**Background**

An operator of machine tools and transfer lines runs its machines itself and repairs them in its own workshop. Some heavy feed axes need a new AC servo motor with a holding brake, and the cabinet drive that feeds it. Coolant splashes the motor. The drive hangs in a closed electrical cabinet.

**Goals**

- 4.3 kW and 27 N m continuously at 1,500 rpm, and 67 N m peak, from three-phase 380 V.
- With the power off, hold a load of 27 N m.
- Smooth slow feeds: cogging below 0.3 N m peak to peak.
- Know the shaft's angle to 0.01 degrees within a turn at switch-on.
- Front bearing life of 20,000 hours at rated speed under the shaft loads below.
- The workshop can change brake, encoder and rear bearing without drawing the rotor out of the stator.

**Constraints**

- The machines take a 180 mm square flange with a pilot of 114.3 h7, 4 mm long, and four M12 screws on a 200 mm circle.
- Their couplings and pulleys fit a shaft end of 35 h6 x 79 mm, with a 10 x 8 x 63 key and an M8 thread in its end.
- The shaft bears 1,600 N across it at the key's middle, and 800 N along it towards the motor.
- The motor reaches at most 360 mm behind its mounting face.
- The drive fits a space 135 mm wide, 310 mm high and 260 mm deep, plugs and wiring apart. Cabinet air reaches 40 °C.
- Motor and drive together weigh at most 37 kg.
- Motor body IP65, shaft exit IP54.
- The machine's controls use RS-485, chained from drive to drive.
- 3,000 sets a year.

**Design reasoning**

**What the shaft and the windings must carry**

27 N m at 1,500 rpm is 27 x 157 = 4.24 kW, so the full 4.3 kW needs 27.4 N m. The side load acts 47.5 mm in front of the mounting face. With bearings centred 18.5 and 263 mm behind it, the front one carries 1,600 x (1 + 66/244.5) = 2,030 N and the rear one 430 N. The front bearing also takes the 800 N thrust.

**Direct drive, with the electronics elsewhere**

A smaller 3,000 rpm motor with a 2:1 gearbox would give the same torque, but it adds backlash, oil and another unit to repair. The 180 mm flange already leaves room for a large rotor, so the motor drives directly. A rotor 100 mm across and 100 mm long needs a surface shear of 27 / (2 x 0.000785 m³) = 17 kPa, moderate for a motor without a fan.

Electronics on the motor's back would save a cable but sit in coolant and winding heat. They go into the cabinet.

**Twelve coils and a rotor in four steps**

A distributed winding has crossing end turns. One coil round each of twelve teeth keeps them within 13 mm of the stack. Each coil has 38 turns of two 1.06 mm wires; 10 A through 1.76 mm² is 5.7 A/mm². At 2.7 N m per ampere, 10 A gives 27 N m and 25 A gives 67 N m. With eight poles the frequency is 4 x 25 = 100 Hz, which suits 0.5 mm M400-50A sheet.

Twelve slots and eight poles cog 24 times a turn, every 15 degrees. Skewed slots would slant the winding needle's path. Instead the rotor has four packs of plates, each 3.75 degrees on from the last. One plate with four notches serves all the packs; each pack goes over the key by another notch. The magnets are bonded and sleeved in 0.3 mm stainless steel. At 1,500 rpm each 28 g magnet pulls outwards with only about 32 N.

**One ribbed section for both housings**

Cast iron barrels would be stiff, but the two aluminium ones weigh 4 kg together and iron would add almost 7 kg, taking the set to about 40 kg. They are two lengths of one 6063 extrusion, with cooling grooves and eight screw ports. Sawing and facing set the length, and boring gives the true diameters.

The stator is shrunk in with 0.25 mm of grip. That stresses the housing to about 0.25/165 x 69 GPa = 105 MPa. 6063-T6 yields at about 170 MPa; the peaks at grooves and screw ports must still be worked out. At 100 °C some 0.1 mm remains, which still holds over 1,000 N m by friction, against 67.

The front flange has solid ears 18 mm thick under the mounting screws. Pressure die casting would leave pores there, so it is gravity die-cast in A356. The middle plate, rear shield, encoder cover and connector pedestal have thin cored walls and are pressure die-cast in A380, with draft. All but the pedestal have machined seats.

**Bearings, brake and encoder in the order they come off**

A sealed 6308 in front is fixed both ways. Thrust passes through a circlip to the inner ring, and from the outer ring to a steel keeper on six M4 screws. With its rating of 41 kN and an equivalent load near 2.7 kN, the life is (41/2.7)³ million turns, about 39,000 hours. A sealed 6206 floats in the rear shield against a wave spring, so the shaft can grow.

The brake could sit behind the rear bearing, but then the encoder would hang on a long tail. It sits in front of that bearing, and the encoder's taper starts 9 mm behind the bearing. The brake holds 32 N m. Its 65 mm bore passes the 62 mm bearing, so once shield and housing are off, the brake's body and disc come off rearwards over the bearing, which a puller can then draw. A plate between brake and winding carries the brake and keeps most of its dust out; 3 mm stay open round the shaft.

The C45 shaft is lightly stressed. At the inner end of its outer keyway, taking only the 30 mm circle left under the key, the side load bends it with 50 N m, or 19 MPa, and peak torque adds 13 MPa of shear. The circlip's groove is a sharper notch, and sees 1,600 x 54.5 / 5,180 = 17 MPa. Even a notch factor of 4 makes that only 68 MPa, against about 200 MPa that C45 stands in rotating bending.

**Keeping coolant out**

Each housing spigot has an O-ring, and flat gaskets lie under the sockets, pedestal and encoder cover. Metal stops limit the squeeze under pedestal and encoder cover. A lip seal runs on the 40 mm journal, which must be hardened; the model's shaft doesn't call for that yet. The socket threads in the housings are blind.

**A drive built on its heat sink**

A closed steel box with a heat sink bolted on would need a second frame. Here the extruded heat sink is the chassis: it carries module, both large boards, terminal strip, fan and braking resistor. A punched and bent cover and a 2 mm mounting plate complete it.

Rectified 380 V gives about 540 V, hence a 1,200 V module. Its 40 A covers the motor's peak of 25 x 1.41 = 35 A. The power board lies over the module, and the control board stands beyond an insulating sheet. An 80 mm fan blows into shortened fins behind the module, and the resistor lies in its exhaust, away from the boards. Twin RJ45 sockets chain the RS-485 line.

The terminal strip has two feet screwed to the heat sink, so that cables and screwdriver don't load its solder joints.

**Leads and assembly**

Three phase leads and an earth lead rise through the pedestal. They lie in bights, so that the socket can be lifted and soldered. The encoder's lead makes one turn inside its cover, long enough to plug in before the cover closes.

The stator is wound, varnished and shrunk into its housing. The front bearing goes into the flange, then the rotor, circlip and seal. The wound housing slides over the rotor, followed by middle plate, brake, rear bearing, brake housing, shield and encoder. In the drive, module, resistor, fan, both large boards and mounting plate are fitted to the heat sink before the cover, which carries the display board, slides on from the front.

**Check against the brief**

- 27 N m continuous: to be tested, with winding losses estimated at 160 W. At exactly 10 A the power is 4.24 kW; 4.3 kW needs 10.1 A.
- 67 N m peak: to be tested, as the iron may saturate. At 1,500 rpm it asks an estimated 345 V of the 380 V, and rated torque 290 V; the peak must also be worked out for low mains.
- Holding 27 N m: not yet safely met. 32 N m holds it with a margin of only 1.19, and an axis that could drop on someone asks for 1.3, or 35 N m. A brake of at least 36 N m must take its place; it may use some of the 36 mm and 4 kg still free. The brake is for holding, not for regular stops.
- Cogging: to be tested; the estimate is 0.16 N m.
- Angle: to be tested. The 17-bit absolute encoder has steps of 360/2¹⁷ = 0.003 degrees, but its accuracy also depends on how true it runs.
- Bearing life: about 39,000 hours of fatigue life by calculation. How long the grease of a sealed bearing lasts in a hot motor is to be tested.
- Service: met. The brake's two leads must be unsoldered from their socket before its housing comes off. With the shield off, only the front bearing holds the rotor, 1 mm from the stator, so the shaft's tail must be supported.
- Flange and shaft end: met, with 180 mm square, pilot 114.3 h7 x 4, four 13.5 mm holes on 200 mm, and 35 h6 x 79 with the given key and thread.
- Shaft loads: met by calculation, with 68 of about 200 MPa in the shaft.
- Motor length: met, 324 mm of 360.
- Drive: met, 119 wide over fan screws and label, 278 high over its hangers and 228 deep over the terminal barriers, in 135 x 310 x 260.
- 40 °C cabinet air: to be tested. In the narrowest space the fan has only 16 mm to draw from; the heat sink's temperature must be calculated for that.
- Mass: met, about 33 kg of 37.
- IP65 and IP54: to be tested.
- RS-485 chain: the twin socket provides for it; to be tested with the machine's control.
- 3,000 sets a year: not shown yet. The chosen processes suit it, but winding and assembly times must be set against some 12 sets a working day.

Three trade-offs remain, and two of them can't stay as they are. The H7/j6 spigots keep the rotor centred but need finer turning than usual. The open terminal strip relies on the closed cabinet, but with the door open a finger can reach 540 V. It needs an insulating cover, for which 32 mm of depth are free. The braking resistor's case gets hot on the drive's outside. A perforated guard must keep hands off it, and a test must show that the fan's exhaust still gets away. The model still has the 32 N m brake, and it lacks both the insulating cover and the guard.

design.py (build123d, millimetres) builds the pieces and their assembly, and ends with product, the parts list, where each made piece names the folder of its shop programs. Its other words: bodies: what moves as one, the first standing still; joins: how the copies of a body hold; joints: a tree, each at 0 in the pose drawn; loose: taken away before the rest moves; cables: drawn only; order: each copy with the way it comes from, and how far; show: about six seconds of the product at work; stands: false if it is held, hung or bolted down; mounted: what a wall, door or bench holds; yearly: how many are made in a year; spec: the ratings, loads, sizes and flows of such a product; drives: what moves each axis. Part 1 of 3:

FILE: design.py
"""AC servo motor of the 180 mm frame with holding brake (4.3 kW, 27 N m, 1,500 rpm, 380 V), and its cabinet drive."""

from functools import cache
from math import atan, cos, degrees, lcm, radians, sin, tan

from build123d import *


# ---------------------------------------------------------------- motor, outside
# Motor pieces lie about their own z axis, which points to the rear; y is up. A station is a distance behind the mounting face.
FRAME = 180
HALF = FRAME / 2
CORNER_D = 233
FLANGE_T = 18
PILOT_D, PILOT_H = 114.3, 4  # 180 mm servo flange: pilot 114.3 h7, four holes on PCD 200
MOUNT_PCD, MOUNT_D = 200, 13.5
RECESS_R, RECESS_DEPTH, RECESS_RIB = (34.5, 44.5), 2, 12
HOUSING_L, MIDDLE_T, BRAKE_HOUSING_L, SHIELD_T = 171, 15, 54, 13
AT_MIDDLE = FLANGE_T + HOUSING_L
AT_BRAKE_HOUSING = AT_MIDDLE + MIDDLE_T
AT_SHIELD = AT_BRAKE_HOUSING + BRAKE_HOUSING_L
AT_COVER = AT_SHIELD + SHIELD_T
ARM, NOTCH = 59.5, 8.5  # half the width of the section's arms, and the bevel between them
GROOVE_W, GROOVE_FIRST, GROOVE_PITCH = 3.6, 13.2, 6.4
GROOVE_DEPTHS = (1.5, 3, 5, 7, 2.5, 2.5, 2.5)
FLANK_GROOVES, FLANK_DEPTH = (76, 82.5), 2.5
TIE_X, TIE_Y = 46, 80
TIES = [(sx * a, sy * b) for a, b in ((TIE_X, TIE_Y), (TIE_Y, TIE_X)) for sx in (1, -1) for sy in (1, -1)]
TIE_D, TIE_CORE, TIE_HOLE, TIE_TAP, TIE_SINK_D, TIE_SINK = 8, 6.8, 9, 20, 14.5, 8.5
DRAFT, CORE_DRAFT, LEAD_IN = 1, 2, 0.5
AT_POWER, PEDESTAL_W, PEDESTAL_L, PEDESTAL_H, PEDESTAL_TAPER = 168, 48, 44, 33, 2.5
PEDESTAL_WALL, PEDESTAL_TOP, PEDESTAL_HOLE, LEAD_HOLE = 3, 4, 29, 24
GASKET_T, GASKET_SET = 1.5, 1.2  # as cut, and as squeezed down to metal stops
STOP_D, STOP_X, SHIM_D = 3.6, 20, 8  # the pedestal's two stops, and the four shims under the encoder cover
AT_BRAKE_SOCKET, AT_SIGNAL = 231, 301
# sockets: flange, screw pitch, screw, shell, height over the flange, body behind the flange, pins
POWER_SOCKET = dict(flange=40, pitch=32, screw=4, shell=34, height=17, body=27, pins=4)
SIGNAL_SOCKET = dict(flange=35, pitch=27, screw=3, shell=30, height=19, body=23, pins=7)
BRAKE_SOCKET = dict(flange=27, pitch=20, screw=3, shell=18, height=8, body=13, pins=2)
SOCKET_T, SOCKET_GASKET, SOCKET_TAIL, SOCKET_WASHERS, CAP_WALL = 3, 1, 9, 1.3, 2.25
LABEL_T, RATING_LABEL, AT_LABEL = 0.2, (42, 90), 82
KEY_ANGLE = 25

# ---------------------------------------------------------------- motor, inside
STATOR_D, STATOR_BORE, STACK_L, AT_STACK, LAMINATION_T = 165, 102, 100, 52, 0.5
SLOTS, TOOTH_W, TOOTH_TIP, SLOT_FLOOR, SLOT_MOUTH, SLOT_R = 12, 14, 53.5, 73, 3.5, 0.75
PEG_PCD, PEG_D, PEG_L, PEGS, PEG_FIRST = 155, 4, 3, 3, -90
PEG_W, PEG_T, PEG_DRAFT = PEG_D - 0.1, 2.8, 2  # oval pegs in round holes: close along their circle, free along the radius, the way the moulding shrinks
SEAMS, SEAM_W, SEAM_DEPTH = 6, 6, 1.5  # grooves behind every second tooth, in which the pack is welded
LINER_T, LINER_END, LINER_LIP = 0.25, 3, 5.5  # the lips cover the tooth's shoe up to the slot's mouth
WEDGE_T, WEDGE_WEB, WEDGE_PLAY = 1, 1.2, 0.2
INSULATOR_T, INSULATOR_H, INSULATOR_D, INSULATOR_ID, GUARD_W = LINER_END, 13, 159.5, 148.6, 18.5
BED_R = 2  # the edges of the insulator's beds, round which the wire is pulled
COIL_FROM, COIL_WIDEST, COIL_TO, COIL_LAST_BUILD = 54.8, 70.5, 72.5, 2.5
NEEDLE_LANE = SLOT_MOUTH  # stays free between two coils, for a winding needle 3 wide
REAR_BORE, EXTRUDED_BORE, SPIGOT_L, SPIGOT_WALL, SPIGOT_PLAY = 161, 159, 7, 4, 0.01  # spigots H7/j6
CORD, RING_GROOVE_W, RING_GROOVE_DEPTH, RING_LAND, RING_LEAD = 2, 2.8, 1.5, 1.8, 1
WEB_T, RIB_T, RIM_WALL = 5, 4, 3
FRONT_BEARING, AT_FRONT_BEARING = (40, 90, 23), 7  # 6308: bore, outside, width
REAR_BEARING, AT_REAR_BEARING = (30, 62, 16), 255  # 6206
REAR_SEAT_D = REAR_BEARING[1] + 0.02  # G6: the outer ring floats
BEARING_WALL, SPRING_GAP, SHIELD_BOSS_IN, SHIELD_BOSS_H, SHIELD_HOLE = 5, 1.5, 4, 21, 38
SEAL_D, SEAL_W, SEAL_STOP_D, AT_SEAL, RELIEF_D = 60, 7, 55, -3.5, 80
AT_KEEPER = AT_FRONT_BEARING + FRONT_BEARING[2]
AT_BOSS = AT_KEEPER - 0.15  # the bearing stands proud of its boss, so that the keeper nips the outer ring
KEEPER_D, KEEPER_T, KEEPER_PCD, KEEPER_TAP, KEEPER_COUNT = 132, 3, 122, 12, 6
MIDDLE_WEB, MIDDLE_HOLE, EARTH_AT, EARTH_TAP = 4, 46, (0, 60), 9
BRAKE_D, BRAKE_L, BRAKE_PCD, BRAKE_TAP, BRAKE_PILOT_H = 125, 40, 112, 12, 2
BRAKE_BORE, BRAKE_HUB_D, BRAKE_DISC_D = 65, 63, 100  # body and disc pass over the rear bearing
AT_BRAKE = AT_BRAKE_HOUSING + SPIGOT_L
COVER_D, COVER_L, COVER_WALL, HUMP_W, HUMP_H, HUMP_WALL = 110, 52, 3, 43, 83, 8
COVER_PCD, EAR_D, EAR_T, COVER_TAP, SIGNAL_TAP = 124, 12, 5, 8, 5.5
AT_ENCODER, ENCODER_D, ENCODER_L, WING_PCD, WING_T = AT_SHIELD + SHIELD_BOSS_H, 44, 29, 53, 0.5
POLES, CORE_AF, MAGNET_W, MAGNET_ROWS = 8, 88, 31, 4
CORE_PLATE_T, PACK_PLATES = 2, 13  # strip held to 0.05: the shortest pack is still longer than its row of magnets
PACK_L = PACK_PLATES * CORE_PLATE_T
CORE_L, SEAT_SPARE = MAGNET_ROWS * PACK_L, 4
AT_CORE = AT_STACK + (STACK_L - CORE_L) / 2
SKEW_STEP = 360 / lcm(SLOTS, POLES) / MAGNET_ROWS  # the packs are spread over one period of the cogging torque, which cancels
SKEWS = [SKEW_STEP * (pack - (MAGNET_ROWS - 1) / 2) for pack in range(MAGNET_ROWS)]
CORE_RIB_H, CORE_HOLE_D, CORE_HOLE_PCD = 1.5, 10, 70
ROTOR_D, SLEEVE_T = 100, 0.3
END_RING_D, END_RING_T, END_HUB_D, END_HUB_L, END_RING_GRIP = 98, 4, 58, 10, 0.1
SHAFT_D, SHAFT_L, SHAFT_TAP = 35, 79, 25  # shaft end 35 h6 with a DIN 6885 key 10 x 8
AT_SHOULDER = -PILOT_H - 1.5  # a hub that is drawn home runs clear of the pilot
AT_TIP = AT_SHOULDER - SHAFT_L
COLLAR_D, CORE_SEAT_D, NECK_D, HUB_SEAT_D, TAIL_D, AT_HUB = 50, 45, 40, 35, 24, 216
AT_TAPER, TAPER_D, TAPER_L, TAPER, TAIL_TAP = 280, 9.25, 12, 1 / 10, 10
CENTRE_D, CENTRE_ANGLE = {4: 6.7, 8: 12.2}, 60  # the cones of DIN 332-D, by thread, on which the shaft is turned and ground
CLIP_D, CLIP_T, CLIP_GROOVE_W = 37.5, 1.75, 1.85  # DIN 471, for a shaft of 40
KEY_W, KEY_H, KEYWAY_DEPTH, KEY_GRIP = 10, 8, 5, 0.02  # keyways P9
KEY_L, AT_KEY, BRAKE_KEY_L, AT_BRAKE_KEY, CORE_KEY_L = 63, AT_TIP + 37, 28, 235, 100
PROTECTOR_L, PROTECTOR_WALL, PROTECTOR_DRAFT, GRIP_RIB_D, GRIP_RIB_L, RIB_GRIP = 77, 1.2, 1, 1.6, 15, 0.5

# ---------------------------------------------------------------- drive, outside
# Drive pieces: x to the right, y to the rear, z up, from the cover's lower front left corner.
CASE_W, CASE_H, CASE_D, CASE_T, BEND_R, SEAM = 86, 250, 215, 1.2, 1.2, 0.2
PLATE_T, PLATE_LIP, PLATE_DIMPLE = 2, 13, (11, 2.5)
CASE_L = CASE_D - PLATE_T - SEAM
FIN_H, FIN_GAPS, FIN_ROOT, FIN_TIP, END_FIN_T = 24, 16, 2.6, 1.8, 6
BASE_X, SINK_X, STRIP_STEP = 4, 12, (8, 12.3)  # the base's two faces, and its step that the terminal strip is screwed to
FIN_FOOT, FIN_TOP_R, FIN_FOOT_R = 7, 5, 10
DIMPLE_D, DIMPLE_H, PORT_X, PORT_YS, PORT_TAP = 8, 2, 8, (22, 200), 9
SINK_Y = (CASE_T, CASE_D - PLATE_T - PLATE_DIMPLE[1])
SINK_Z = (CASE_T + DIMPLE_H, CASE_H - CASE_T - DIMPLE_H)
FIN_PITCH = (SINK_Y[1] - SINK_Y[0] - END_FIN_T) / FIN_GAPS
MID_X = (CASE_W - FIN_H) / 2
HANGER_W, HANGER_H, HANGER_PITCH, HANGER_HOLE, HANGER_Z = 72, 14, 55, 7, 258
PLATE_SCREWS = [(-FIN_H / 2, z) for z in (20, 125, 230)]
STAY_X, STAY_L, STAY_SLIT = 73.8, 21, 2  # the tab that ties the cover's free corner to the plate
VENT_X, VENT_L, VENT_W, VENT_FIRST, VENT_PITCH, VENTS = 42, 29, 2, 37, 5, 30
HATCH, EDGE_NOTCH = (70.5, 25.5, 8, 14), (48.5, 3, 9)  # x, y, width, length; y, depth, length
EARTH_SCREWS = [(-9, 49), (-9, 35.5)]
STRIP_X, STRIP_Z, STRIP_W, STRIP_PITCH, STRIP_POLES = 18.5, 103, 20, 13, 11
STRIP_SEAT, STRIP_BACK, BARRIER_H, BARRIER_T, STRIP_PIN_Y = -4, 12, 9, 2, 18
STRIP_L = STRIP_POLES * STRIP_PITCH + 2 * BARRIER_T
STRIP_FOOT_L, STRIP_FOOT_W, STRIP_FOOT_T, STRIP_TAP, STRIP_ROOT_X = 12, 10, 9, 9, -5  # the strip's two feet, and the metal under their threads
STRIP_SCREWS = [(STRIP_BACK - STRIP_FOOT_W / 2, STRIP_Z + s * (STRIP_L + STRIP_FOOT_L) / 2) for s in (-1, 1)]
POLE_ZS = [STRIP_Z + STRIP_PITCH * (STRIP_POLES // 2 - k) for k in range(STRIP_POLES)]  # L1 L2 L3 P B1 B2 N1 N2 U V W
LINKED, LINK_T = (3, 6), 0.8  # P to B1: inner braking resistor; N1 to N2: no DC choke
DISPLAY_X, DISPLAY_Z, DISPLAY_W, DISPLAY_H, DIGITS, DIGIT_PITCH = 54.5, 235, 29, 11.5, 5, 5.4
KEYS, KEY_PITCH, KEYS_Z, BUTTON_D = 4, 7.5, 215.5, 5
BUTTON_XS = [DISPLAY_X + KEY_PITCH * (k - (KEYS - 1) / 2) for k in range(KEYS)]
LAMP_X, LAMP_Z, LAMP_D = 29.5, 197, 3
CONTROL_X = 75  # the control board's part side
JACK_W, JACK_H, JACK_L, JACK_Z, JACK_PITCH = 32.3, 13.5, 16, 185.25, 15.75  # twin RJ45 (8P8C) in one shield, latches away from the board
JACK_ZS = (JACK_Z + JACK_PITCH / 2, JACK_Z - JACK_PITCH / 2)
DSUB_H, DSUB_PITCH, DSUB_LOCK_Y = 12.5, 2.29, 11.7
# first: how far contact 1 lies above the middle
DSUB_A = dict(z=140.5, flange=39.2, pitch=33.3, shell=24.6, pins=(9, 9, 8), first=8.625)  # CN1: D-sub shell A, 26 poles
DSUB_E = dict(z=105, flange=30.8, pitch=25, shell=16.3, pins=(5, 5, 5), first=4.315)  # CN2: D-sub shell E, 15 poles
DSUB_ENDS = (DSUB_E["z"] - DSUB_E["flange"] / 2, DSUB_A["z"] + DSUB_A["flange"] / 2)
# openings in the front: x, z, width, height
WINDOWS = [
    (STRIP_X, STRIP_Z, STRIP_W + 1, STRIP_L + 1),
    (DISPLAY_X, DISPLAY_Z, DISPLAY_W + 0.8, DISPLAY_H + 0.8),
    (CONTROL_X - JACK_H / 2, JACK_Z, JACK_H + 1, JACK_W + 1),
    (CONTROL_X - DSUB_H / 2, sum(DSUB_ENDS) / 2, DSUB_H + 1, DSUB_ENDS[1] - DSUB_ENDS[0] + 1),
]
OVERLAY_X, OVERLAY_Z, OVERLAY_R, OVERLAY_T = (1.5, 83), (3, 246.5), 2.5, 0.25
DRIVE_LABEL, DRIVE_LABEL_AT = (22, 41), (28, 118)

# ---------------------------------------------------------------- drive, inside
# Places on the heat sink and on the two large boards are (y, z) of the drive.
BOARD_T, BOARD_HOLE, SHEET_T = 1.6, 3.2, 0.4
MODULE_AT, MODULE_W, MODULE_L, MODULE_H, MODULE_PITCH, MODULE_EAR = (74, 103), 45, 107.5, 17, 93, 5
MODULE_PIN, MODULE_ROW, MODULE_END, MODULE_LID = 3.81, 21, 39.6, 13.3  # the pins' pitch, their rows beside and beyond the middle, and the lid's height
# pins, about the module's middle: L1 L2 L3, chopper, U V W and the four of the bus in pairs; then emitters, gates and thermistor
MODULE_PINS = [*[[(-MODULE_ROW, MODULE_PIN * (9 - 3 * k + s)) for s in (0.5, -0.5)] for k in range(7)],
               *[[(side * MODULE_PIN * k, end * MODULE_END) for k in (2.5, 3.5)] for end in (1, -1) for side in (-1, 1)],
               *[[(MODULE_ROW, MODULE_PIN * (k - 9.5))] for k in (0, 1, 3, 4, 6, 7, 9, 10, 11, 12, 13, 17, 18)]]
POLE_HOLE = 2.2
BARRIER_Y, BARRIER_SLOT, GATE_SUPPLY_ZS = 130, (2, 9), (51, 71, 91, 128)  # the line between live and control circuits, with a slot under each gate supply
JACK_PEGS, JACK_LEGS = (5, 3.25, 28.45), (8.43, 1.6, 32)  # the twin socket's holes: y, diameter, pitch
POWER_X = SINK_X + MODULE_H  # the power board's underside
POWER_Y, POWER_Z = (13, 207), (10, 240)
CONTROL_Y, CONTROL_Z = (2, 131), (12, 204)
STACK_POSTS = [(36, 19), (125, 19), (36, 193), (125, 193)]
BOARD_POSTS = [(189, 19), (189, 231), (36, 231)]
LOWER_SPACER, UPPER_SPACER = 25, 19
HEADER_AT, HEADER_PINS, HEADER_PITCH, SOCKET_H = (88, 193), 13, 2.54, 8.5
# Fan and braking resistor lie on the fin side, on fins that are cut down to STUB_H: the fan behind the module, the resistor in its exhaust.
CHANNEL_YS = [SINK_Y[0] + END_FIN_T / 2 + (gap + 0.5) * FIN_PITCH for gap in range(FIN_GAPS)]
STUB_H, FIN_SPACER_D, SPACER_SEAT_D = 18, 6, 6.8
FAN_X = BASE_X - STUB_H
RESISTOR_AT, RESISTOR_W, RESISTOR_L, RESISTOR_H, RESISTOR_PITCH = (sum(SINK_Y) / 2, 195), 40, 150, 10, 165
FAN, FAN_T, FAN_PITCH, GUARD_T = 80, 15, 71.5, 1.6
FAN_AT, FAN_LEAD_AT, RESISTOR_LEADS_AT = (CHANNEL_YS[5], MODULE_AT[1]), (CHANNEL_YS[7], 30), [(y, 231) for y in CHANNEL_YS[3:5]]
LEAD_PORTS = [FAN_LEAD_AT, *RESISTOR_LEADS_AT]
FAN_SCREWS = [(FAN_AT[0] + a * FAN_PITCH / 2, FAN_AT[1] + b * FAN_PITCH / 2) for a in (-1, 1) for b in (-1, 1)]
MODULE_SCREWS = [(MODULE_AT[0], MODULE_AT[1] + s * MODULE_PITCH / 2) for s in (-1, 1)]
RESISTOR_SCREWS = [(RESISTOR_AT[0] + s * RESISTOR_PITCH / 2, RESISTOR_AT[1]) for s in (-1, 1)]
STANDOFF_D, STANDOFF_L, PANEL_X, PANEL_Z = 4.2, 8, (30, 79), (206.5, 245.5)
PANEL_POSTS = [(DISPLAY_X + s * 20, z) for s in (-1, 1) for z in (211, 241)]
FAN_PLUG_AT, RESISTOR_PLUG_AT, PANEL_PLUG_AT, CONTROL_PLUG_AT = (FAN_LEAD_AT[0], 17), (sum(CHANNEL_YS[3:5]) / 2, 230), (DISPLAY_X, 223.8), (56, 198)
RIBBON_FOLD_Y, RIBBON_FOLD_R = 104, 12
DRIVE_AT = (209, 104, 0)
DRIVE_LEAN = degrees(atan(HANGER_H / (CASE_D - PLATE_T)))

LOW = (Align.CENTER, Align.CENTER, Align.MIN)
CUT = Mode.SUBTRACT


# ---------------------------------------------------------------- features used throughout
def level(z):
    return Plane.XY.offset(z)


def slope(length, angle):
    return length * tan(radians(angle))


def polar(r, angle):
    return r * cos(radians(angle)), r * sin(radians(angle))


def circle_of(pcd, count, start=0):
    return [polar(pcd / 2, start + 360 * k / count) for k in range(count)]


def square_of(pitch):
    return [(a * pitch / 2, b * pitch / 2) for a in (-1, 1) for b in (-1, 1)]


def outline(points, plane=Plane.XY):
    """A polygon; a third number rounds that corner."""
    with BuildSketch(plane) as sketch:
        Polygon(*[p[:2] for p in points], align=None)
        for x, y, *r in points:
            if r:
                fillet(sketch.vertices().sort_by_distance((x, y, 0))[0], r[0])
    return sketch.sketch


def turned(points, mode=Mode.ADD):
    """Revolves a half section, given as (radius, z), about the z axis."""
    revolve(outline(points, Plane.XZ), Axis.Z, mode=mode)


def rod(d, start, end, at=((0, 0),), mode=Mode.ADD, plane=Plane.XY):
    with Locations(plane.offset(min(start, end))), Locations(*at):
        Cylinder(d / 2, abs(end - start), align=LOW, mode=mode)


def block(xs, ys, zs, mode=Mode.ADD):
    with Locations((sum(xs) / 2, sum(ys) / 2, sum(zs) / 2)):
        Box(*(abs(b - a) for a, b in (xs, ys, zs)), mode=mode)


def about(middle, size):
    return middle - size / 2, middle + size / 2


def tap_drill(d):
    return round(d - THREAD_PITCH[d], 1)


def drill_depth(d, thread):
    """Depth at full diameter of the core hole under a blind thread."""
    return thread + 1.6 * THREAD_PITCH[d]


def tapped(d, thread, at, plane):
    """Blind tapped holes that enter along the plane's normal."""
    core, depth = tap_drill(d), drill_depth(d, thread)
    rod(d, 0, thread, at, CUT, plane)
    rod(core, 0, depth, at, CUT, plane)
    with Locations(plane.offset(depth)), Locations(*at):
        Cone(core / 2, 0, slope(core / 2, 20), align=LOW, mode=CUT)


def facing_front(z):
    """A plane at z whose normal points to -z; y stays up."""
    return Plane((0, 0, z), x_dir=(-1, 0, 0), z_dir=(0, 0, -1))


def from_top(height, z):
    """A plane on the motor's top, whose normal points down to the axis."""
    return Plane((0, height, z), x_dir=(1, 0, 0), z_dir=(0, -1, 0))


THREAD_PITCH = {3: 0.5, 4: 0.7, 5: 0.8, 6: 1, 8: 1.25}
CLEARANCE = {3: 3.4, 4: 4.5, 5: 5.5, 6: 6.6}


# ---------------------------------------------------------------- motor: castings and housings
def cross_points():
    quarter = [(HALF, ARM, 1), (ARM + NOTCH, ARM, 2), (ARM, ARM + NOTCH, 2), (ARM, HALF, 1)]
    return [(x * c - y * s, x * s + y * c, r) for c, s in ((1, 0), (0, 1), (-1, 0), (0, -1)) for x, y, r in quarter]


@cache
def housing_section():
    """The extrusion: a cross with cooling grooves and eight screw ports. The top keeps a wider plain band for the sockets."""
    sides = [Rot(0, 0, 90 * side) for side in range(4)]
    with BuildSketch() as section:
        add(outline(cross_points()))
        for k, depth in enumerate(GROOVE_DEPTHS):
            with Locations(*sides[1 if k < 2 else 0:]), Locations(*[(s * (GROOVE_FIRST + k * GROOVE_PITCH), HALF) for s in (-1, 1)]):
                RectangleRounded(GROOVE_W, 2 * depth, 0.6, mode=CUT)
        with Locations(*sides), Locations(*[(s * ARM, y) for s in (-1, 1) for y in FLANK_GROOVES]):
            RectangleRounded(2 * FLANK_DEPTH, GROOVE_W, 0.6, mode=CUT)
        Circle(EXTRUDED_BORE / 2, mode=CUT)
        with Locations(*TIES):
            Circle(TIE_CORE / 2, mode=CUT)
    return section.sketch


def spigot_outside(bore, face, way):
    """Half section of a spigot with its O-ring groove, from the joint face to the tip."""
    r, groove = (bore - SPIGOT_PLAY) / 2, bore / 2 - RING_GROOVE_DEPTH
    steps = [(r, 0), (r, RING_LAND), (groove, RING_LAND), (groove, RING_LAND + RING_GROOVE_W), (r, RING_LAND + RING_GROOVE_W),
             (r, SPIGOT_L - LEAD_IN), (r - LEAD_IN, SPIGOT_L)]
    return [(radius, face + way * z) for radius, z in steps]


def ribs(plane, inner, outer, height, count, start=0):
    """Drafted radial ribs that stand on the plane."""
    with BuildSketch(plane) as feet:
        with PolarLocations((inner + outer) / 2, count, start):
            Rectangle(outer - inner, RIB_T)
    extrude(feet.sketch, height, taper=CORE_DRAFT)


def bosses(plane, d, height, at):
    with Locations(plane), Locations(*at):
        Cone(d / 2 + slope(height, CORE_DRAFT), d / 2, height, align=LOW)


def coring(plane, depth, inner, keep, pockets):
    """Drafted pockets that keep a die casting's rim thin, outside the radius inner and round the bosses in keep.
    Each is (from, to, width, angle) about the axis, and stands four times."""
    for start, end, width, angle in pockets:
        with BuildPart(mode=Mode.PRIVATE) as pocket:
            for z in (0, depth):
                lean = slope(z, CORE_DRAFT)
                with BuildSketch(level(z)) as section:
                    with PolarLocations((start + end) / 2, 1, angle):
                        Rectangle(end - start - 2 * lean, width - 2 * lean)
                    Rectangle(*[FRAME - 2 * (RIM_WALL + lean)] * 2, mode=Mode.INTERSECT)
                    Circle(inner + lean, mode=CUT)
                    for d, places in keep:
                        with Locations(*places):
                            Circle(d / 2 + lean, mode=CUT)
                    edges = section.wire().order_edges()
                    corners = [b @ 0 for a, b in zip(edges, edges[1:] + edges[:1]) if (a % 1).get_angle(b % 0) > 1]
                    fillet([section.vertices().sort_by_distance(corner)[0] for corner in corners], 1.2 - lean)
            loft(ruled=True)
        with Locations(plane), PolarLocations(0, 4):
            add(pocket.part, mode=CUT)


def flange_outline(plane):
    with BuildSketch(plane) as sketch:
        Rectangle(FRAME, FRAME)
        Circle(CORNER_D / 2, mode=Mode.INTERSECT)
        fillet(sketch.vertices(), 6)
    return sketch.sketch


FLANGE_RIM = STATOR_D / 2 - SPIGOT_WALL + 0.5
FRONT_BOSS = FRONT_BEARING[1] / 2 + SPIGOT_WALL
SHIELD_RIM = REAR_BORE / 2 - SPIGOT_WALL
REAR_BOSS = REAR_BEARING[1] / 2 + BEARING_WALL
KEEPER_SCREWS, BRAKE_SCREWS, COVER_SCREWS = circle_of(KEEPER_PCD, KEEPER_COUNT, 30), circle_of(BRAKE_PCD, 4, 45), circle_of(COVER_PCD, 4, 45)
MOUNT_HOLES, WING_SCREWS = circle_of(MOUNT_PCD, 4, 45), circle_of(WING_PCD, 2)


def flange_bore():
    """Half section of the seal's seat, its stop, and the bearing's seat."""
    seat, stop = FRONT_BEARING[1] / 2, AT_SEAL + SEAL_W
    return [(SEAL_D / 2 + LEAD_IN, -PILOT_H), (SEAL_D / 2, AT_SEAL), (SEAL_D / 2, stop), (SEAL_STOP_D / 2, stop), (SEAL_STOP_D / 2, AT_FRONT_BEARING),
            (seat, AT_FRONT_BEARING), (seat, AT_BOSS - LEAD_IN), (seat + LEAD_IN, AT_BOSS)]


def make_front_flange():
    tip, floor, seat = FLANGE_T + SPIGOT_L, WEB_T - PILOT_H, FRONT_BEARING[1] / 2
    with BuildPart() as flange:
        extrude(flange_outline(facing_front(FLANGE_T)), FLANGE_T, taper=DRAFT)
        turned([(0, -PILOT_H), (PILOT_D / 2 - LEAD_IN, -PILOT_H), (PILOT_D / 2, LEAD_IN - PILOT_H), (PILOT_D / 2, 0), (0, 0)])
        turned([(0, FLANGE_T), *spigot_outside(STATOR_D, FLANGE_T, 1), (0, tip)])
        # the ears stay solid under their bolts; the cored middle has bosses for seal, bearing and keeper, ribs, and twelve pads that the bearing stops on
        turned([(0, floor), (PILOT_D / 2 - 4, floor), (PILOT_D / 2 - 2, WEB_T), (FLANGE_RIM - slope(tip - WEB_T, CORE_DRAFT), WEB_T, 2), (FLANGE_RIM, tip), (0, tip)], CUT)
        turned([(seat - 2.4, floor), (FRONT_BOSS + slope(AT_BOSS, DRAFT), floor), (FRONT_BOSS, AT_BOSS), (seat, AT_BOSS), (seat, AT_FRONT_BEARING), (seat - 2.1, AT_FRONT_BEARING)])
        bosses(level(floor), SEAL_D + 7, WEB_T - floor, [(0, 0)])
        ribs(level(floor), RELIEF_D / 2, seat, AT_FRONT_BEARING - floor, 12, 15)
        ribs(level(floor), seat + 1, FLANGE_RIM + 1, FLANGE_T - floor - 2, KEEPER_COUNT, 30)
        with Locations(level(WEB_T)), Locations(*KEEPER_SCREWS):
            Cone(4 + slope(AT_BOSS - WEB_T, DRAFT), 4, AT_BOSS - WEB_T, align=LOW)
        turned([(0, -PILOT_H), *flange_bore(), (0, AT_BOSS)], CUT)
        # three curved recesses in the pilot
        with BuildSketch(level(-PILOT_H)) as recesses:
            Circle(RECESS_R[1])
            Circle(RECESS_R[0], mode=CUT)
            with PolarLocations(RECESS_R[0], 3, -90):
                Rectangle(RECESS_R[1], RECESS_RIB, mode=CUT)
            fillet(recesses.vertices(), 1.5)
        extrude(amount=RECESS_DEPTH, taper=10, mode=CUT)
        rod(MOUNT_D, 0, FLANGE_T, MOUNT_HOLES, CUT)
        with Locations(*MOUNT_HOLES):
            Cone(MOUNT_D / 2 + LEAD_IN, MOUNT_D / 2, LEAD_IN, align=LOW, mode=CUT)
        rod(TIE_HOLE, 0, FLANGE_T, TIES, CUT)
        rod(TIE_SINK_D, 0, TIE_SINK, TIES, CUT)
        tapped(4, KEEPER_TAP, KEEPER_SCREWS, facing_front(AT_BOSS))
    return flange.part


STATOR_SEAT_L = AT_STACK + STACK_L - FLANGE_T
PEDESTAL_TAP, BRAKE_SOCKET_TAP = 6.5, 6  # blind, so that the housings stay sealed


def make_stator_housing():
    front, rear = STATOR_D / 2, REAR_BORE / 2
    with BuildPart() as housing:
        extrude(housing_section(), HOUSING_L)
        # the stator's seat, with a shoulder to stop on
        turned([(0, 0), (front + RING_LEAD, 0), (front, RING_LEAD), (front, STATOR_SEAT_L), (rear, STATOR_SEAT_L), (rear, HOUSING_L - RING_LEAD),
                (rear + RING_LEAD, HOUSING_L), (0, HOUSING_L)], CUT)
        rod(TIE_D, 0, TIE_TAP, TIES, CUT)
        rod(TIE_D, HOUSING_L - TIE_TAP, HOUSING_L, TIES, CUT)
        top = from_top(HALF, AT_POWER - FLANGE_T)
        rod(LEAD_HOLE, 0, HALF / 2, mode=CUT, plane=top)
        tapped(4, PEDESTAL_TAP, square_of(POWER_SOCKET["pitch"]), top)
    return housing.part


def make_brake_housing():
    r = REAR_BORE / 2
    with BuildPart() as housing:
        extrude(housing_section(), BRAKE_HOUSING_L)
        turned([(0, 0), (r + RING_LEAD, 0), (r, RING_LEAD), (r, BRAKE_HOUSING_L - RING_LEAD), (r + RING_LEAD, BRAKE_HOUSING_L), (0, BRAKE_HOUSING_L)], CUT)
        rod(TIE_HOLE, 0, BRAKE_HOUSING_L, TIES, CUT)
        top = from_top(HALF, AT_BRAKE_SOCKET - AT_BRAKE_HOUSING)
        rod(BRAKE_SOCKET["body"] + 1, 0, HALF / 2, mode=CUT, plane=top)
        tapped(3, BRAKE_SOCKET_TAP, square_of(BRAKE_SOCKET["pitch"]), top)
    return housing.part


MIDDLE_FLOOR = (MIDDLE_T - MIDDLE_WEB) / 2
BRAKE_SEAT, BRAKE_PILOT = AT_BRAKE - AT_MIDDLE, (BRAKE_BORE - 0.1) / 2


def make_middle_plate():
    """Joins the two housings, carries the brake, and keeps its dust from the winding."""
    foot = SHIELD_RIM - slope(SPIGOT_L + MIDDLE_FLOOR, CORE_DRAFT)
    with BuildPart() as plate:
        extrude(outline(cross_points()), MIDDLE_T, taper=DRAFT)
        # spigots, web, ribs and the earth boss
        turned([(0, -SPIGOT_L), *spigot_outside(REAR_BORE, 0, -1)[::-1], *spigot_outside(REAR_BORE, MIDDLE_T, 1), (0, MIDDLE_T + SPIGOT_L)])
        for floor, mouth in ((MIDDLE_FLOOR, -SPIGOT_L), (MIDDLE_T - MIDDLE_FLOOR, MIDDLE_T + SPIGOT_L)):
            turned([(0, floor), (foot, floor, 2), (SHIELD_RIM, mouth), (0, mouth)], CUT)
        ribs(facing_front(MIDDLE_FLOOR), MIDDLE_HOLE / 2 + 5, SHIELD_RIM + 1, 4, 8)
        bosses(facing_front(MIDDLE_FLOOR), 8, MIDDLE_FLOOR + SPIGOT_L, [EARTH_AT])
        # the brake's pilot, and its four bosses on their ribs
        back, crown = MIDDLE_T - MIDDLE_FLOOR, BRAKE_SEAT + BRAKE_PILOT_H
        turned([(BRAKE_PILOT - 3.2, back), (BRAKE_PILOT + 1.6, back), (BRAKE_PILOT + 1, BRAKE_SEAT), (BRAKE_PILOT, BRAKE_SEAT), (BRAKE_PILOT, crown - LEAD_IN),
                (BRAKE_PILOT - LEAD_IN, crown), (BRAKE_PILOT - 2.5, crown)])
        bosses(level(back), 12, BRAKE_SEAT - back, BRAKE_SCREWS)
        ribs(level(back), BRAKE_PILOT, SHIELD_RIM + 1, RIB_T, 4, 45)
        coring(facing_front(MIDDLE_T), MIDDLE_T - MIDDLE_WEB, REAR_BORE / 2 + 1.5, [(TIE_HOLE + 5, TIES)], [(60, HALF, 82, 0), (70, HALF - RIM_WALL, 36, 45)])
        with BuildSketch(facing_front(MIDDLE_T)) as tips:
            with PolarLocations(TIE_Y, 4), Locations(*[(0, y) for y in about(0, 2 * ARM - 9)]):
                SlotOverall(13, 3.5)
        extrude(tips.sketch, MIDDLE_T - MIDDLE_WEB, taper=CORE_DRAFT, mode=CUT)
        rod(MIDDLE_HOLE, 0, MIDDLE_T, mode=CUT)
        rod(TIE_HOLE, 0, MIDDLE_T, TIES, CUT)
        tapped(4, EARTH_TAP, [EARTH_AT], level(-SPIGOT_L))
        tapped(6, BRAKE_TAP, BRAKE_SCREWS, facing_front(BRAKE_SEAT))
    return plate.part


SHIELD_FLOOR = SHIELD_T - WEB_T
SHIELD_SEAT = AT_REAR_BEARING + REAR_BEARING[2] + SPRING_GAP - AT_SHIELD


def make_rear_shield():
    seat = REAR_SEAT_D / 2
    with BuildPart() as shield:
        extrude(outline(cross_points()), SHIELD_T, taper=DRAFT)
        # spigot, cored inner side, bearing boss, and the cover's bosses
        turned([(0, 0), *spigot_outside(REAR_BORE, 0, -1), (0, -SPIGOT_L)])
        turned([(0, SHIELD_FLOOR), (SHIELD_RIM - slope(SPIGOT_L + SHIELD_FLOOR, CORE_DRAFT), SHIELD_FLOOR, 2), (SHIELD_RIM, -SPIGOT_L), (0, -SPIGOT_L)], CUT)
        inner = facing_front(SHIELD_FLOOR)
        bosses(inner, 2 * REAR_BOSS, SHIELD_FLOOR + SHIELD_BOSS_IN, [(0, 0)])
        bosses(inner, 8, SHIELD_FLOOR - 1, COVER_SCREWS)
        ribs(inner, REAR_BOSS - 2, SHIELD_RIM + 1, SHIELD_FLOOR - 2, 8)
        coring(Plane.XY, SHIELD_FLOOR, REAR_BORE / 2 + 1.5, [(TIE_SINK_D + 4, TIES)], [(60, HALF, 75, 0), (70, HALF - RIM_WALL, 32, 45)])
        rod(2 * REAR_BOSS, SHIELD_T, SHIELD_BOSS_H)
        turned([(0, -SHIELD_BOSS_IN), (seat + LEAD_IN, -SHIELD_BOSS_IN), (seat, LEAD_IN - SHIELD_BOSS_IN), (seat, SHIELD_SEAT), (SHIELD_HOLE / 2, SHIELD_SEAT),
                (SHIELD_HOLE / 2, SHIELD_BOSS_H), (0, SHIELD_BOSS_H)], CUT)
        rod(TIE_HOLE, 0, SHIELD_T, TIES, CUT)
        rod(TIE_SINK_D, SHIELD_T - TIE_SINK, SHIELD_T, TIES, CUT)
        tapped(4, COVER_TAP, COVER_SCREWS, facing_front(SHIELD_T))
        rod(3, SHIELD_SEAT, SHIELD_BOSS_H, WING_SCREWS, CUT)
    return shield.part


def cover_section(inset=0, top=HUMP_H):
    """The encoder cover's outline: a round cup with a hump for the socket."""
    with BuildSketch() as sketch:
        Circle(COVER_D / 2 - inset)
        Rectangle(HUMP_W - 2 * inset, top, align=(Align.CENTER, Align.MIN))
        fillet(sketch.vertices().filter_by(lambda v: v.Y > 1), 3)
    return sketch.sketch


def cover_ears():
    with BuildSketch() as sketch:
        with PolarLocations(COVER_PCD / 2 - EAR_D / 3, 4, 45):
            SlotCenterToCenter(2 * EAR_D / 3, EAR_D)
    return sketch.sketch


SIGNAL_Z = AT_SIGNAL - AT_COVER - GASKET_SET


def make_encoder_cover(cast=False):
    with BuildPart() as cover:
        extrude(cover_section(top=HUMP_H + 1.5), COVER_L, taper=DRAFT)
        fillet(cover.edges().group_by(Axis.Z)[-1], 2)
        extrude(cover_ears(), EAR_T, taper=CORE_DRAFT)
        extrude(cover_section(COVER_WALL, HUMP_H - HUMP_WALL + 1), COVER_L - COVER_WALL, taper=1.5, mode=CUT)
        if not cast:
            block(about(0, FRAME), (HUMP_H, HALF), (0, COVER_L), CUT)
            pad = from_top(HUMP_H, SIGNAL_Z)
            rod(SIGNAL_SOCKET["body"] + 1, 0, 2 * HUMP_WALL, mode=CUT, plane=pad)
            tapped(3, SIGNAL_TAP, square_of(SIGNAL_SOCKET["pitch"]), pad)
            rod(CLEARANCE[4], 0, EAR_T, COVER_SCREWS, CUT)
    return cover.part


def make_cover_gasket():
    with BuildPart() as gasket:
        with BuildSketch():
            add(cover_section())
            add(cover_ears())
            add(cover_section(COVER_WALL + 1, HUMP_H - HUMP_WALL), mode=CUT)
            with Locations(*COVER_SCREWS):
                Circle(SHIM_D / 2 - 0.2, mode=CUT)
        extrude(amount=GASKET_T)
    return gasket.part


PEDESTAL_STOPS = [(-STOP_X, 0), (STOP_X, 0)]


def make_pedestal(cast=False):
    screws, room = square_of(POWER_SOCKET["pitch"]), PEDESTAL_H - PEDESTAL_TOP
    with BuildPart() as pedestal:
        with BuildSketch():
            RectangleRounded(PEDESTAL_W, PEDESTAL_L, 2.5)
        extrude(amount=PEDESTAL_H, taper=PEDESTAL_TAPER)
        # cored from below, between four screw columns
        for z in (0, room):
            lean = slope(z, CORE_DRAFT)
            with BuildSketch(level(z)):
                RectangleRounded(PEDESTAL_W - 2 * (PEDESTAL_WALL + lean), PEDESTAL_L - 2 * (PEDESTAL_WALL + lean), 1)
                with Locations(*square_of(POWER_SOCKET["pitch"] + 6)):
                    RectangleRounded(14 + 2 * lean, 14 + 2 * lean, 4 + lean, mode=CUT)
        loft(ruled=True, mode=CUT)
        # two ribs pass through the gasket and stand on bare metal: they limit its squeeze and earth the pedestal
        with Locations(facing_front(room)), Locations(*PEDESTAL_STOPS):
            Cone(STOP_D / 2 + slope(room, DRAFT), STOP_D / 2, room + GASKET_SET, align=LOW)
        turned([(0, room), (PEDESTAL_HOLE / 2, room), (PEDESTAL_HOLE / 2 + slope(PEDESTAL_TOP, 4), PEDESTAL_H), (0, PEDESTAL_H)], CUT)
        if not cast:
            rod(CLEARANCE[4], 0, PEDESTAL_H, screws, CUT)
    return pedestal.part


def make_pedestal_gasket():
    with BuildPart() as gasket:
        with BuildSketch():
            RectangleRounded(PEDESTAL_W, PEDESTAL_L, 2.5)
            Circle(LEAD_HOLE / 2, mode=CUT)
            with Locations(*PEDESTAL_STOPS):
                Circle(STOP_D / 2 + 0.3, mode=CUT)
            with Locations(*square_of(POWER_SOCKET["pitch"])):
                Circle(CLEARANCE[4] / 2, mode=CUT)
        extrude(amount=GASKET_T)
    return gasket.part


def make_label(size):
    with BuildPart() as label:
        with BuildSketch():
            RectangleRounded(*size, 1.5)
        extrude(amount=LABEL_T)
    return label.part


def make_rating_label():
    return make_label(RATING_LABEL)


def make_bearing_keeper():
    """Holds the front bearing against the shaft's rearward load"""
    with BuildPart() as keeper:
        rod(KEEPER_D, 0, KEEPER_T)
        rod(RELIEF_D, 0, KEEPER_T, mode=CUT)
        rod(CLEARANCE[4], 0, KEEPER_T, KEEPER_SCREWS, CUT)
    return keeper.part


# ---------------------------------------------------------------- motor: stator
HALF_SLOT = 180 / SLOTS
STATOR_GRIP = 0.25  # the housing is shrunk on at 150 C, and stays tight up to 130 C


def beside_tooth(along, across):
    """A point given from a tooth's axis, in the frame of the slot that lies on +x."""
    c, s = polar(1, HALF_SLOT)
    return along * c + across * s, along * s - across * c


def slot_points():
    c, s = polar(1, HALF_SLOT)
    side = [(*beside_tooth(TOOTH_TIP, TOOTH_W / 2), SLOT_R), (*beside_tooth((SLOT_FLOOR - s * TOOTH_W / 2) / c, TOOTH_W / 2), SLOT_R)]
    return [(TOOTH_TIP / c, 0), *[(x, -y, r) for x, y, r in side], *side[::-1]]


def stator_slots():
    with BuildSketch() as slots:
        with PolarLocations(0, SLOTS, HALF_SLOT):
            add(outline(slot_points()))
        with PolarLocations(TOOTH_TIP, SLOTS, HALF_SLOT):
            Rectangle(8, SLOT_MOUTH)
    return slots.sketch


PEG_HOLES = circle_of(PEG_PCD, PEGS, PEG_FIRST)


def seam_grooves():
    with BuildSketch() as grooves:
        with PolarLocations(STATOR_D / 2 - SEAM_DEPTH, SEAMS):
            RectangleRounded(SEAM_DEPTH + 0.7, SEAM_W, 0.5, align=(Align.MIN, Align.CENTER))
    return grooves.sketch


def make_stator_lamination():
    with BuildPart() as lamination:
        with BuildSketch():
            Circle((STATOR_D + STATOR_GRIP) / 2)
            Circle(STATOR_BORE / 2, mode=CUT)
            add(stator_slots(), mode=CUT)
            add(seam_grooves(), mode=CUT)
            with Locations(*PEG_HOLES):
                Circle(PEG_D / 2, mode=CUT)
        extrude(amount=LAMINATION_T)
    return lamination.part


LINER_L = STACK_L + 2 * LINER_END


def make_slot_liner():
    """The first turns lay its ends over the beds' rounded edges; they are drawn straight, as they go in"""
    with BuildPart() as liner:
        with BuildSketch():
            slot = add(outline(slot_points()))
            offset(slot, -LINER_T, mode=CUT)
            lips = [beside_tooth(TOOTH_TIP + d, TOOTH_W / 2 + LINER_LIP) for d in (-1, 1)]
            Polygon(*[(x, -y) for x, y in lips], (TOOTH_TIP + LINER_LIP, 0), *lips[::-1], align=None, mode=CUT)
        extrude(amount=LINER_L)
    return liner.part


def wedge_section():
    """A T: the head lies on both lips of the liner and shuts the slot, the web parts the two phases."""
    c, s = polar(1, HALF_SLOT)
    seat, edge, web = TOOTH_TIP + LINER_T, GUARD_W / 2 + WEDGE_PLAY, WEDGE_WEB / 2
    side = [(*beside_tooth(seat, edge), 0.4), (*beside_tooth(seat + WEDGE_T, edge), 0.4), ((seat + WEDGE_T - s * web) / c, web, 0.6),
            (SLOT_FLOOR - LINER_T - WEDGE_PLAY, web, 0.5)]
    return outline([(seat / c, 0), *[(x, -y, r) for x, y, r in side], *side[::-1]])


def make_slot_wedge():
    """Pushed into the needle's lane after winding."""
    with BuildPart() as wedge:
        extrude(wedge_section(), LINER_L, dir=(0, 0, 1))
    return wedge.part


def make_end_insulator():
    """Lies on the stack's end: a bed on each tooth, with guards that keep the coil off rotor and housing."""
    guard, wall = (STATOR_BORE / 2 + 0.5, TOOTH_TIP - 0.1), INSULATOR_ID / 2
    with BuildPart() as insulator:
        rod(INSULATOR_D, 0, INSULATOR_T)
        turned([(wall, 0), (wall + 2.2, 0), (wall + 2, INSULATOR_H), (wall + 0.2, INSULATOR_H)])
        turned([(0, 0), (wall, 0), (wall + 0.2, INSULATOR_H), (0, INSULATOR_H)], CUT)
        flank = [(TOOTH_W / 2, 0), (TOOTH_W / 2 - slope(INSULATOR_T, DRAFT), INSULATOR_T, BED_R)]
        section = outline([*flank, *[(-y, *rest) for y, *rest in flank[::-1]]], Plane.YZ.offset(sum(guard) / 2))
        bed = extrude(section, wall + 1 - sum(guard) / 2, dir=(1, 0, 0), mode=Mode.PRIVATE)
        with PolarLocations(0, SLOTS):
            add(bed)
        with BuildSketch():
            with PolarLocations(sum(guard) / 2, SLOTS):
                RectangleRounded(guard[1] - guard[0], GUARD_W, 0.5)
                Rectangle(COIL_FROM - sum(guard) / 2, TOOTH_W - 2, align=(Align.MIN, Align.CENTER))  # holds the coil off the wedge's way
        extrude(amount=INSULATOR_H, taper=DRAFT)
        for peg in PolarLocations(PEG_PCD / 2, PEGS, PEG_FIRST).local_locations:
            for depth in (0, PEG_L):
                with BuildSketch(facing_front(-depth)), Locations(peg):
                    Ellipse(PEG_T / 2 - slope(depth, PEG_DRAFT), PEG_W / 2 - slope(depth, PEG_DRAFT))
            loft(ruled=True)
    return insulator.part


def make_coil():
    """38 turns of two 1.06 mm enamelled wires round the tooth on +x, drawn as their envelope"""
    width, length = TOOTH_W + 2 * LINER_T + 0.1, STACK_L + 2 * INSULATOR_T
    with BuildPart() as coil:
        for along in (COIL_FROM, COIL_WIDEST, COIL_TO):
            build = slope(along, HALF_SLOT) - NEEDLE_LANE / 2 / cos(radians(HALF_SLOT)) - width / 2 if along < COIL_TO else COIL_LAST_BUILD
            with BuildSketch(Plane.YZ.offset(along)):
                RectangleRounded(width + 2 * build, length + 2 * build, build + 2)
        loft(ruled=True)
        block((COIL_FROM, COIL_TO), about(0, width), about(0, length), CUT)
    return coil.part


# ---------------------------------------------------------------- motor: rotor
AT_CORE_SEAT, AT_NECK = AT_CORE - END_HUB_L, AT_CORE + CORE_L + END_HUB_L + SEAT_SPARE
AT_TAIL, AT_END = AT_REAR_BEARING + REAR_BEARING[2] + 1, AT_TAPER + TAPER_L
AT_CLIP = AT_FRONT_BEARING - CLIP_GROOVE_W
BEARING_GRIP = 0.01  # k5 journals
# diameter, from station, to station
SHAFT_STEPS = [
    (SHAFT_D, AT_TIP, AT_SHOULDER), (FRONT_BEARING[0] + BEARING_GRIP, AT_SHOULDER, AT_KEEPER), (COLLAR_D, AT_KEEPER, AT_CORE_SEAT),
    (CORE_SEAT_D, AT_CORE_SEAT, AT_NECK), (NECK_D, AT_NECK, AT_HUB), (HUB_SEAT_D - 0.03, AT_HUB, AT_REAR_BEARING),
    (REAR_BEARING[0] + BEARING_GRIP, AT_REAR_BEARING, AT_TAIL), (TAIL_D, AT_TAIL, AT_TAPER),
]

# width, floor above the axis, middle station, length
KEYWAYS = [(KEY_W - KEY_GRIP, SHAFT_D / 2 - KEYWAY_DEPTH, AT_KEY, KEY_L), (KEY_W - KEY_GRIP, HUB_SEAT_D / 2 - KEYWAY_DEPTH, AT_BRAKE_KEY, BRAKE_KEY_L),
           (KEY_W - KEY_GRIP, CORE_SEAT_D / 2 - KEYWAY_DEPTH, AT_CORE + CORE_L / 2, CORE_KEY_L)]


def shaft_profile():
    """Half section from tip to tail; each step is chamfered at the end that a part passes."""
    points = []
    for d, start, end in SHAFT_STEPS:
        r = d / 2
        points += [(r - LEAD_IN, start), (r, start + LEAD_IN)] if start <= AT_KEEPER else [(r, start)]
        points += [(r, end - LEAD_IN), (r - LEAD_IN, end)] if start >= AT_KEEPER else [(r, end)]
    return [*points, (TAPER_D / 2, AT_TAPER), ((TAPER_D - TAPER * TAPER_L) / 2, AT_END)]


def centre_depth(thread_d):
    return slope(CENTRE_D[thread_d] / 2, 90 - CENTRE_ANGLE / 2)


def make_shaft():
    """z is the station; the keyways lie on +y."""
    with BuildPart() as shaft:
        turned([(0, AT_TIP), *shaft_profile(), (0, AT_END)])
        turned([(CLIP_D / 2, AT_CLIP), (COLLAR_D, AT_CLIP), (COLLAR_D, AT_FRONT_BEARING), (CLIP_D / 2, AT_FRONT_BEARING)], CUT)
        for width, floor, middle, length in KEYWAYS:
            with BuildSketch(from_top(floor, middle)):
                SlotOverall(length, width, rotation=90)
            extrude(amount=-KEY_H, mode=CUT)
        for d, depth, end in ((8, SHAFT_TAP, level(AT_TIP)), (4, TAIL_TAP, facing_front(AT_END))):
            tapped(d, depth, [(0, 0)], end)
            with Locations(end):
                Cone(CENTRE_D[d] / 2, 0, centre_depth(d), align=LOW, mode=CUT)
    return shaft.part


def core_points():
    """An octagon with a rib at each corner, which locates the magnets."""
    flat, seat = CORE_AF / 2, MAGNET_W / 2 + 0.1
    pole = [(flat + CORE_RIB_H, -seat), (flat, -seat), (flat, seat), (flat + CORE_RIB_H, seat)]
    return [(x * c - y * s, x * s + y * c) for c, s in circle_of(2, POLES) for x, y in pole]


CORE_HOLES, CORE_BORE, NOTCH_PLAY = circle_of(CORE_HOLE_PCD, POLES, 180 / POLES), CORE_SEAT_D + 0.05, 0.06
NOTCH_ANGLES = [360 * pack / MAGNET_ROWS - skew for pack, skew in enumerate(SKEWS)]  # from +y


def make_rotor_lamination():
    """Each pack goes over the key by another of the four notches, which sets its skew; retaining compound takes up the play"""
    with BuildPart() as lamination:
        with BuildSketch():
            add(outline(core_points()))
            Circle(CORE_BORE / 2, mode=CUT)
            with Locations(*[Rot(0, 0, angle) for angle in NOTCH_ANGLES]):
                RectangleRounded(KEY_W + NOTCH_PLAY, CORE_SEAT_D / 2 + KEY_H - KEYWAY_DEPTH + 0.6, 0.5, align=(Align.CENTER, Align.MIN), mode=CUT)
            with Locations(*CORE_HOLES):
                Circle(CORE_HOLE_D / 2, mode=CUT)
        extrude(amount=CORE_PLATE_T)
    return lamination.part


MAGNET_L = STACK_L / MAGNET_ROWS


def make_magnet():
    """Magnetised on the finished rotor, north and south in turn"""
    with BuildPart() as magnet:
        rod(ROTOR_D - 2 * SLEEVE_T - 0.16, 0, MAGNET_L)
        block((CORE_AF / 2, ROTOR_D), about(0, MAGNET_W), (0, MAGNET_L), Mode.INTERSECT)
    return magnet.part


def make_magnet_sleeve():
    """Rolled from strip, and welded along one seam"""
    with BuildPart() as sleeve:
        rod(ROTOR_D, 0, STACK_L)
        rod(ROTOR_D - 2 * SLEEVE_T, 0, STACK_L, mode=CUT)
    return sleeve.part


def make_end_ring():
    """Clamps the rotor's stack and takes the balancing cuts; z = 0 lies on the stack"""
    bore = (CORE_SEAT_D - END_RING_GRIP) / 2
    with BuildPart() as ring:
        turned([(bore + LEAD_IN, 0), (END_RING_D / 2, 0), (END_RING_D / 2, END_RING_T), (END_HUB_D / 2, END_RING_T), (END_HUB_D / 2, END_HUB_L),
                (bore + LEAD_IN, END_HUB_L), (bore, END_HUB_L - LEAD_IN), (bore, LEAD_IN)])
    return ring.part


def make_shaft_protector():
    """z = 0 lies on the shaft's tip; a hood on +y passes over the key, and three ribs grip the shaft."""
    bore, wall, flare = SHAFT_D / 2 + 0.25, PROTECTOR_WALL, slope(PROTECTOR_L, PROTECTOR_DRAFT)
    hood = SHAFT_D / 2 + KEY_H - KEYWAY_DEPTH + 0.4
    with BuildPart() as protector:
        turned([(0, -wall), (bore + wall, -wall, 0.8), (bore + wall + flare, PROTECTOR_L), (0, PROTECTOR_L)])
        with BuildSketch(facing_front(PROTECTOR_L)):
            with Locations((0, hood + wall + flare)):
                RectangleRounded(KEY_W + 0.6 + 2 * (wall + flare), 10, 1.5, align=(Align.CENTER, Align.MAX))
        extrude(amount=PROTECTOR_L + wall, taper=PROTECTOR_DRAFT)
        turned([(0, 0), (bore, 0), (bore + flare, PROTECTOR_L), (0, PROTECTOR_L)], CUT)
        with BuildSketch(facing_front(PROTECTOR_L)):
            with Locations((0, hood + flare)):
                Rectangle(KEY_W + 0.6 + 2 * flare, 10, align=(Align.CENTER, Align.MAX))
        extrude(amount=PROTECTOR_L, taper=PROTECTOR_DRAFT, mode=CUT)
        with Locations(*circle_of(SHAFT_D + GRIP_RIB_D - RIB_GRIP, 3, -90)):
            Cone(GRIP_RIB_D / 2, GRIP_RIB_D / 2 - slope(GRIP_RIB_L, 0.55), GRIP_RIB_L, align=LOW)
    return protector.part


# ---------------------------------------------------------------- motor: bought parts
def make_bearing_ring(size, outer):
    """The outer ring is drawn with its seals and its row of balls, which run in the inner ring's groove"""
    bore, outside, width = size
    split, edge, play = (0.68 * bore + 0.32 * outside) / 2, 1, 0.05 * outer
    race = [(split + play, 0.25 * width + play), (split + play - 0.12 * width, 0.42 * width + play), (split + play - 0.12 * width, 0.58 * width - play), (split + play, 0.75 * width - play)]
    with BuildPart() as ring:
        if outer:
            lip = outside / 2 - 0.075 * (outside - bore)
            turned([(split + play, 0.5), (lip, 0.5), (lip, 0), (outside / 2 - edge, 0), (outside / 2, edge), (outside / 2, width - edge),
                    (outside / 2 - edge, width), (lip, width), (lip, width - 0.5), (split + play, width - 0.5), *race[::-1]])
        else:
            turned([(bore / 2 + edge, 0), (split, 0), *race, (split, width), (bore / 2 + edge, width), (bore / 2, width - edge), (bore / 2, edge)])
    return ring.part


def make_shaft_seal():
    shaft, r = FRONT_BEARING[0] / 2, SEAL_D / 2 + 0.1
    with BuildPart() as seal:
        turned([(shaft + 0.3, 0.3), (shaft + 2.5, 0.3), (shaft + 3, 1), (r - 4, 1), (r - 3.5, 0), (r, 0), (r, SEAL_W), (r - 2, SEAL_W), (r - 2, 2.5),
                (shaft + 2.5, 2.5), (shaft + 2.5, SEAL_W - 1), (shaft + 0.6, SEAL_W - 1), (shaft - 0.3, SEAL_W - 2), (shaft + 0.8, 2.5)])
    return seal.part


def make_circlip():
    with BuildPart() as clip:
        with BuildSketch():
            with Locations((0, -0.8)):
                Circle(CLIP_D / 2 + 3.6)
            with Locations((0, CLIP_D / 2 + 3)):
                RectangleRounded(14, 6, 2)
            Circle(CLIP_D / 2, mode=CUT)
            Rectangle(3, CLIP_D, align=(Align.CENTER, Align.MIN), mode=CUT)
            with Locations((-4.2, CLIP_D / 2 + 3), (4.2, CLIP_D / 2 + 3)):
                Circle(1.25, mode=CUT)
        extrude(amount=CLIP_T)
    return clip.part


def make_o_ring(bore):
    with BuildPart() as ring:
        Torus(bore / 2 - RING_GROOVE_DEPTH + CORD / 2, CORD / 2)
    return ring.part


def make_wave_spring():
    """3.5 high when free, and drawn as the room that it fills"""
    with BuildPart() as spring:
        rod(REAR_BEARING[1] - 1, 0, SPRING_GAP)
        rod(REAR_BEARING[1] - 11, 0, SPRING_GAP, mode=CUT)
    return spring.part


def make_key(length):
    with BuildPart() as key:
        with BuildSketch(from_top(0, 0)):
            SlotOverall(length, KEY_W, rotation=90)
        extrude(amount=-KEY_H)
    return key.part


BRAKE_DISC_ROOM = (30, 36)


def make_brake_body():
    """Magnet, armature and end plate on four spacers; z = 0 is the seat."""
    with BuildPart() as brake:
        for start, end in ((0, 24), (24.3, BRAKE_DISC_ROOM[0]), (BRAKE_DISC_ROOM[1], BRAKE_L)):
            rod(BRAKE_D, start, end)
        rod(10, 0, BRAKE_L, BRAKE_SCREWS)
        rod(BRAKE_BORE, 0, BRAKE_L, mode=CUT)
        rod(CLEARANCE[6], 0, BRAKE_L, BRAKE_SCREWS, CUT)
    return brake.part


def make_brake_rotor():
    """z = 0 lies on the shaft's shoulder, and a neck leaves room for a puller behind the bearing. The keyed hub, and the disc that slides off its spline, are drawn as one"""
    length, bore, hub, neck = AT_REAR_BEARING - AT_HUB, HUB_SEAT_D / 2, BRAKE_HUB_D / 2, NECK_D / 2
    near, far = [AT_BRAKE - AT_HUB + z for z in (BRAKE_DISC_ROOM[0] + 0.2, BRAKE_DISC_ROOM[1] - 0.2)]
    with BuildPart() as rotor:
        turned([(bore + RING_LEAD, 0), (hub, 0), (hub, near), (BRAKE_DISC_D / 2, near), (BRAKE_DISC_D / 2, far), (hub, far), (hub, far + 3), (neck + 3, far + 3),
                (neck + 3, length - 2), (neck, length - 2), (neck, length), (bore, length), (bore, RING_LEAD)])
        block(about(0, KEY_W + 0.04), (0, bore + KEY_H - KEYWAY_DEPTH + 0.3), (0, length - 3), CUT)
    return rotor.part


ENCODER_SCREW_SEAT = 8  # from the taper's end to the head of the central screw


def make_encoder_body():
    with BuildPart() as encoder:
        rod(ENCODER_D, 2.5, ENCODER_L)
        chamfer(encoder.edges().group_by(Axis.Z)[-1], 1)
        block(about(0, WING_PCD + 8), about(0, 9), (0, WING_T))
        block(about(0, ENCODER_D - 4), about(0, 9), (0, 3))
        rod(ENCODER_D - 8, 0, 2.5, mode=CUT)
        rod(14.1, 0, ENCODER_L, mode=CUT)
        rod(CLEARANCE[3], 0, WING_T, WING_SCREWS, CUT)
        block(about(0, 10), (ENCODER_D / 2 - 2, ENCODER_D / 2 + 4), about(AT_SIGNAL - AT_ENCODER, 6))  # keyed plug
    return encoder.part


def make_encoder_shaft():
    """z = 0 is the start of the shaft's taper."""
    big, small, top = TAPER_D / 2, (TAPER_D - TAPER * (TAPER_L + 1)) / 2, TAPER_L + ENCODER_SCREW_SEAT
    with BuildPart() as hub:
        turned([(big - TAPER / 2, 1), (7, 1), (7, top), (CLEARANCE[4] / 2, top), (CLEARANCE[4] / 2, TAPER_L + 1), (small, TAPER_L + 1)])
    return hub.part


def socket_pins(size):
    return circle_of(size["body"] / 2, size["pins"], 180 / size["pins"])


def make_socket(size):
    """Flanged circular socket with a key in its shell; z = 0 is the flange's underside."""
    top, pins = SOCKET_T + size["height"], socket_pins(size)
    with BuildPart() as socket:
        with BuildSketch():
            RectangleRounded(size["flange"], size["flange"], 3)
            with Locations(*square_of(size["pitch"])):
                Circle(CLEARANCE[size["screw"]] / 2, mode=CUT)
        extrude(amount=SOCKET_T)
        rod(size["shell"], SOCKET_T, top)
        rod(size["shell"] - 4, SOCKET_T - 1, top, mode=CUT)
        block(about(0, 2), (size["shell"] / 2 - 3, size["shell"] / 2 - 1), (SOCKET_T - 1, top - 1))
        rod(size["body"], 4 - SOCKET_TAIL, 0)
        rod(3 if size["screw"] == 4 else 2, -SOCKET_TAIL, top - 2, pins)
    return socket.part
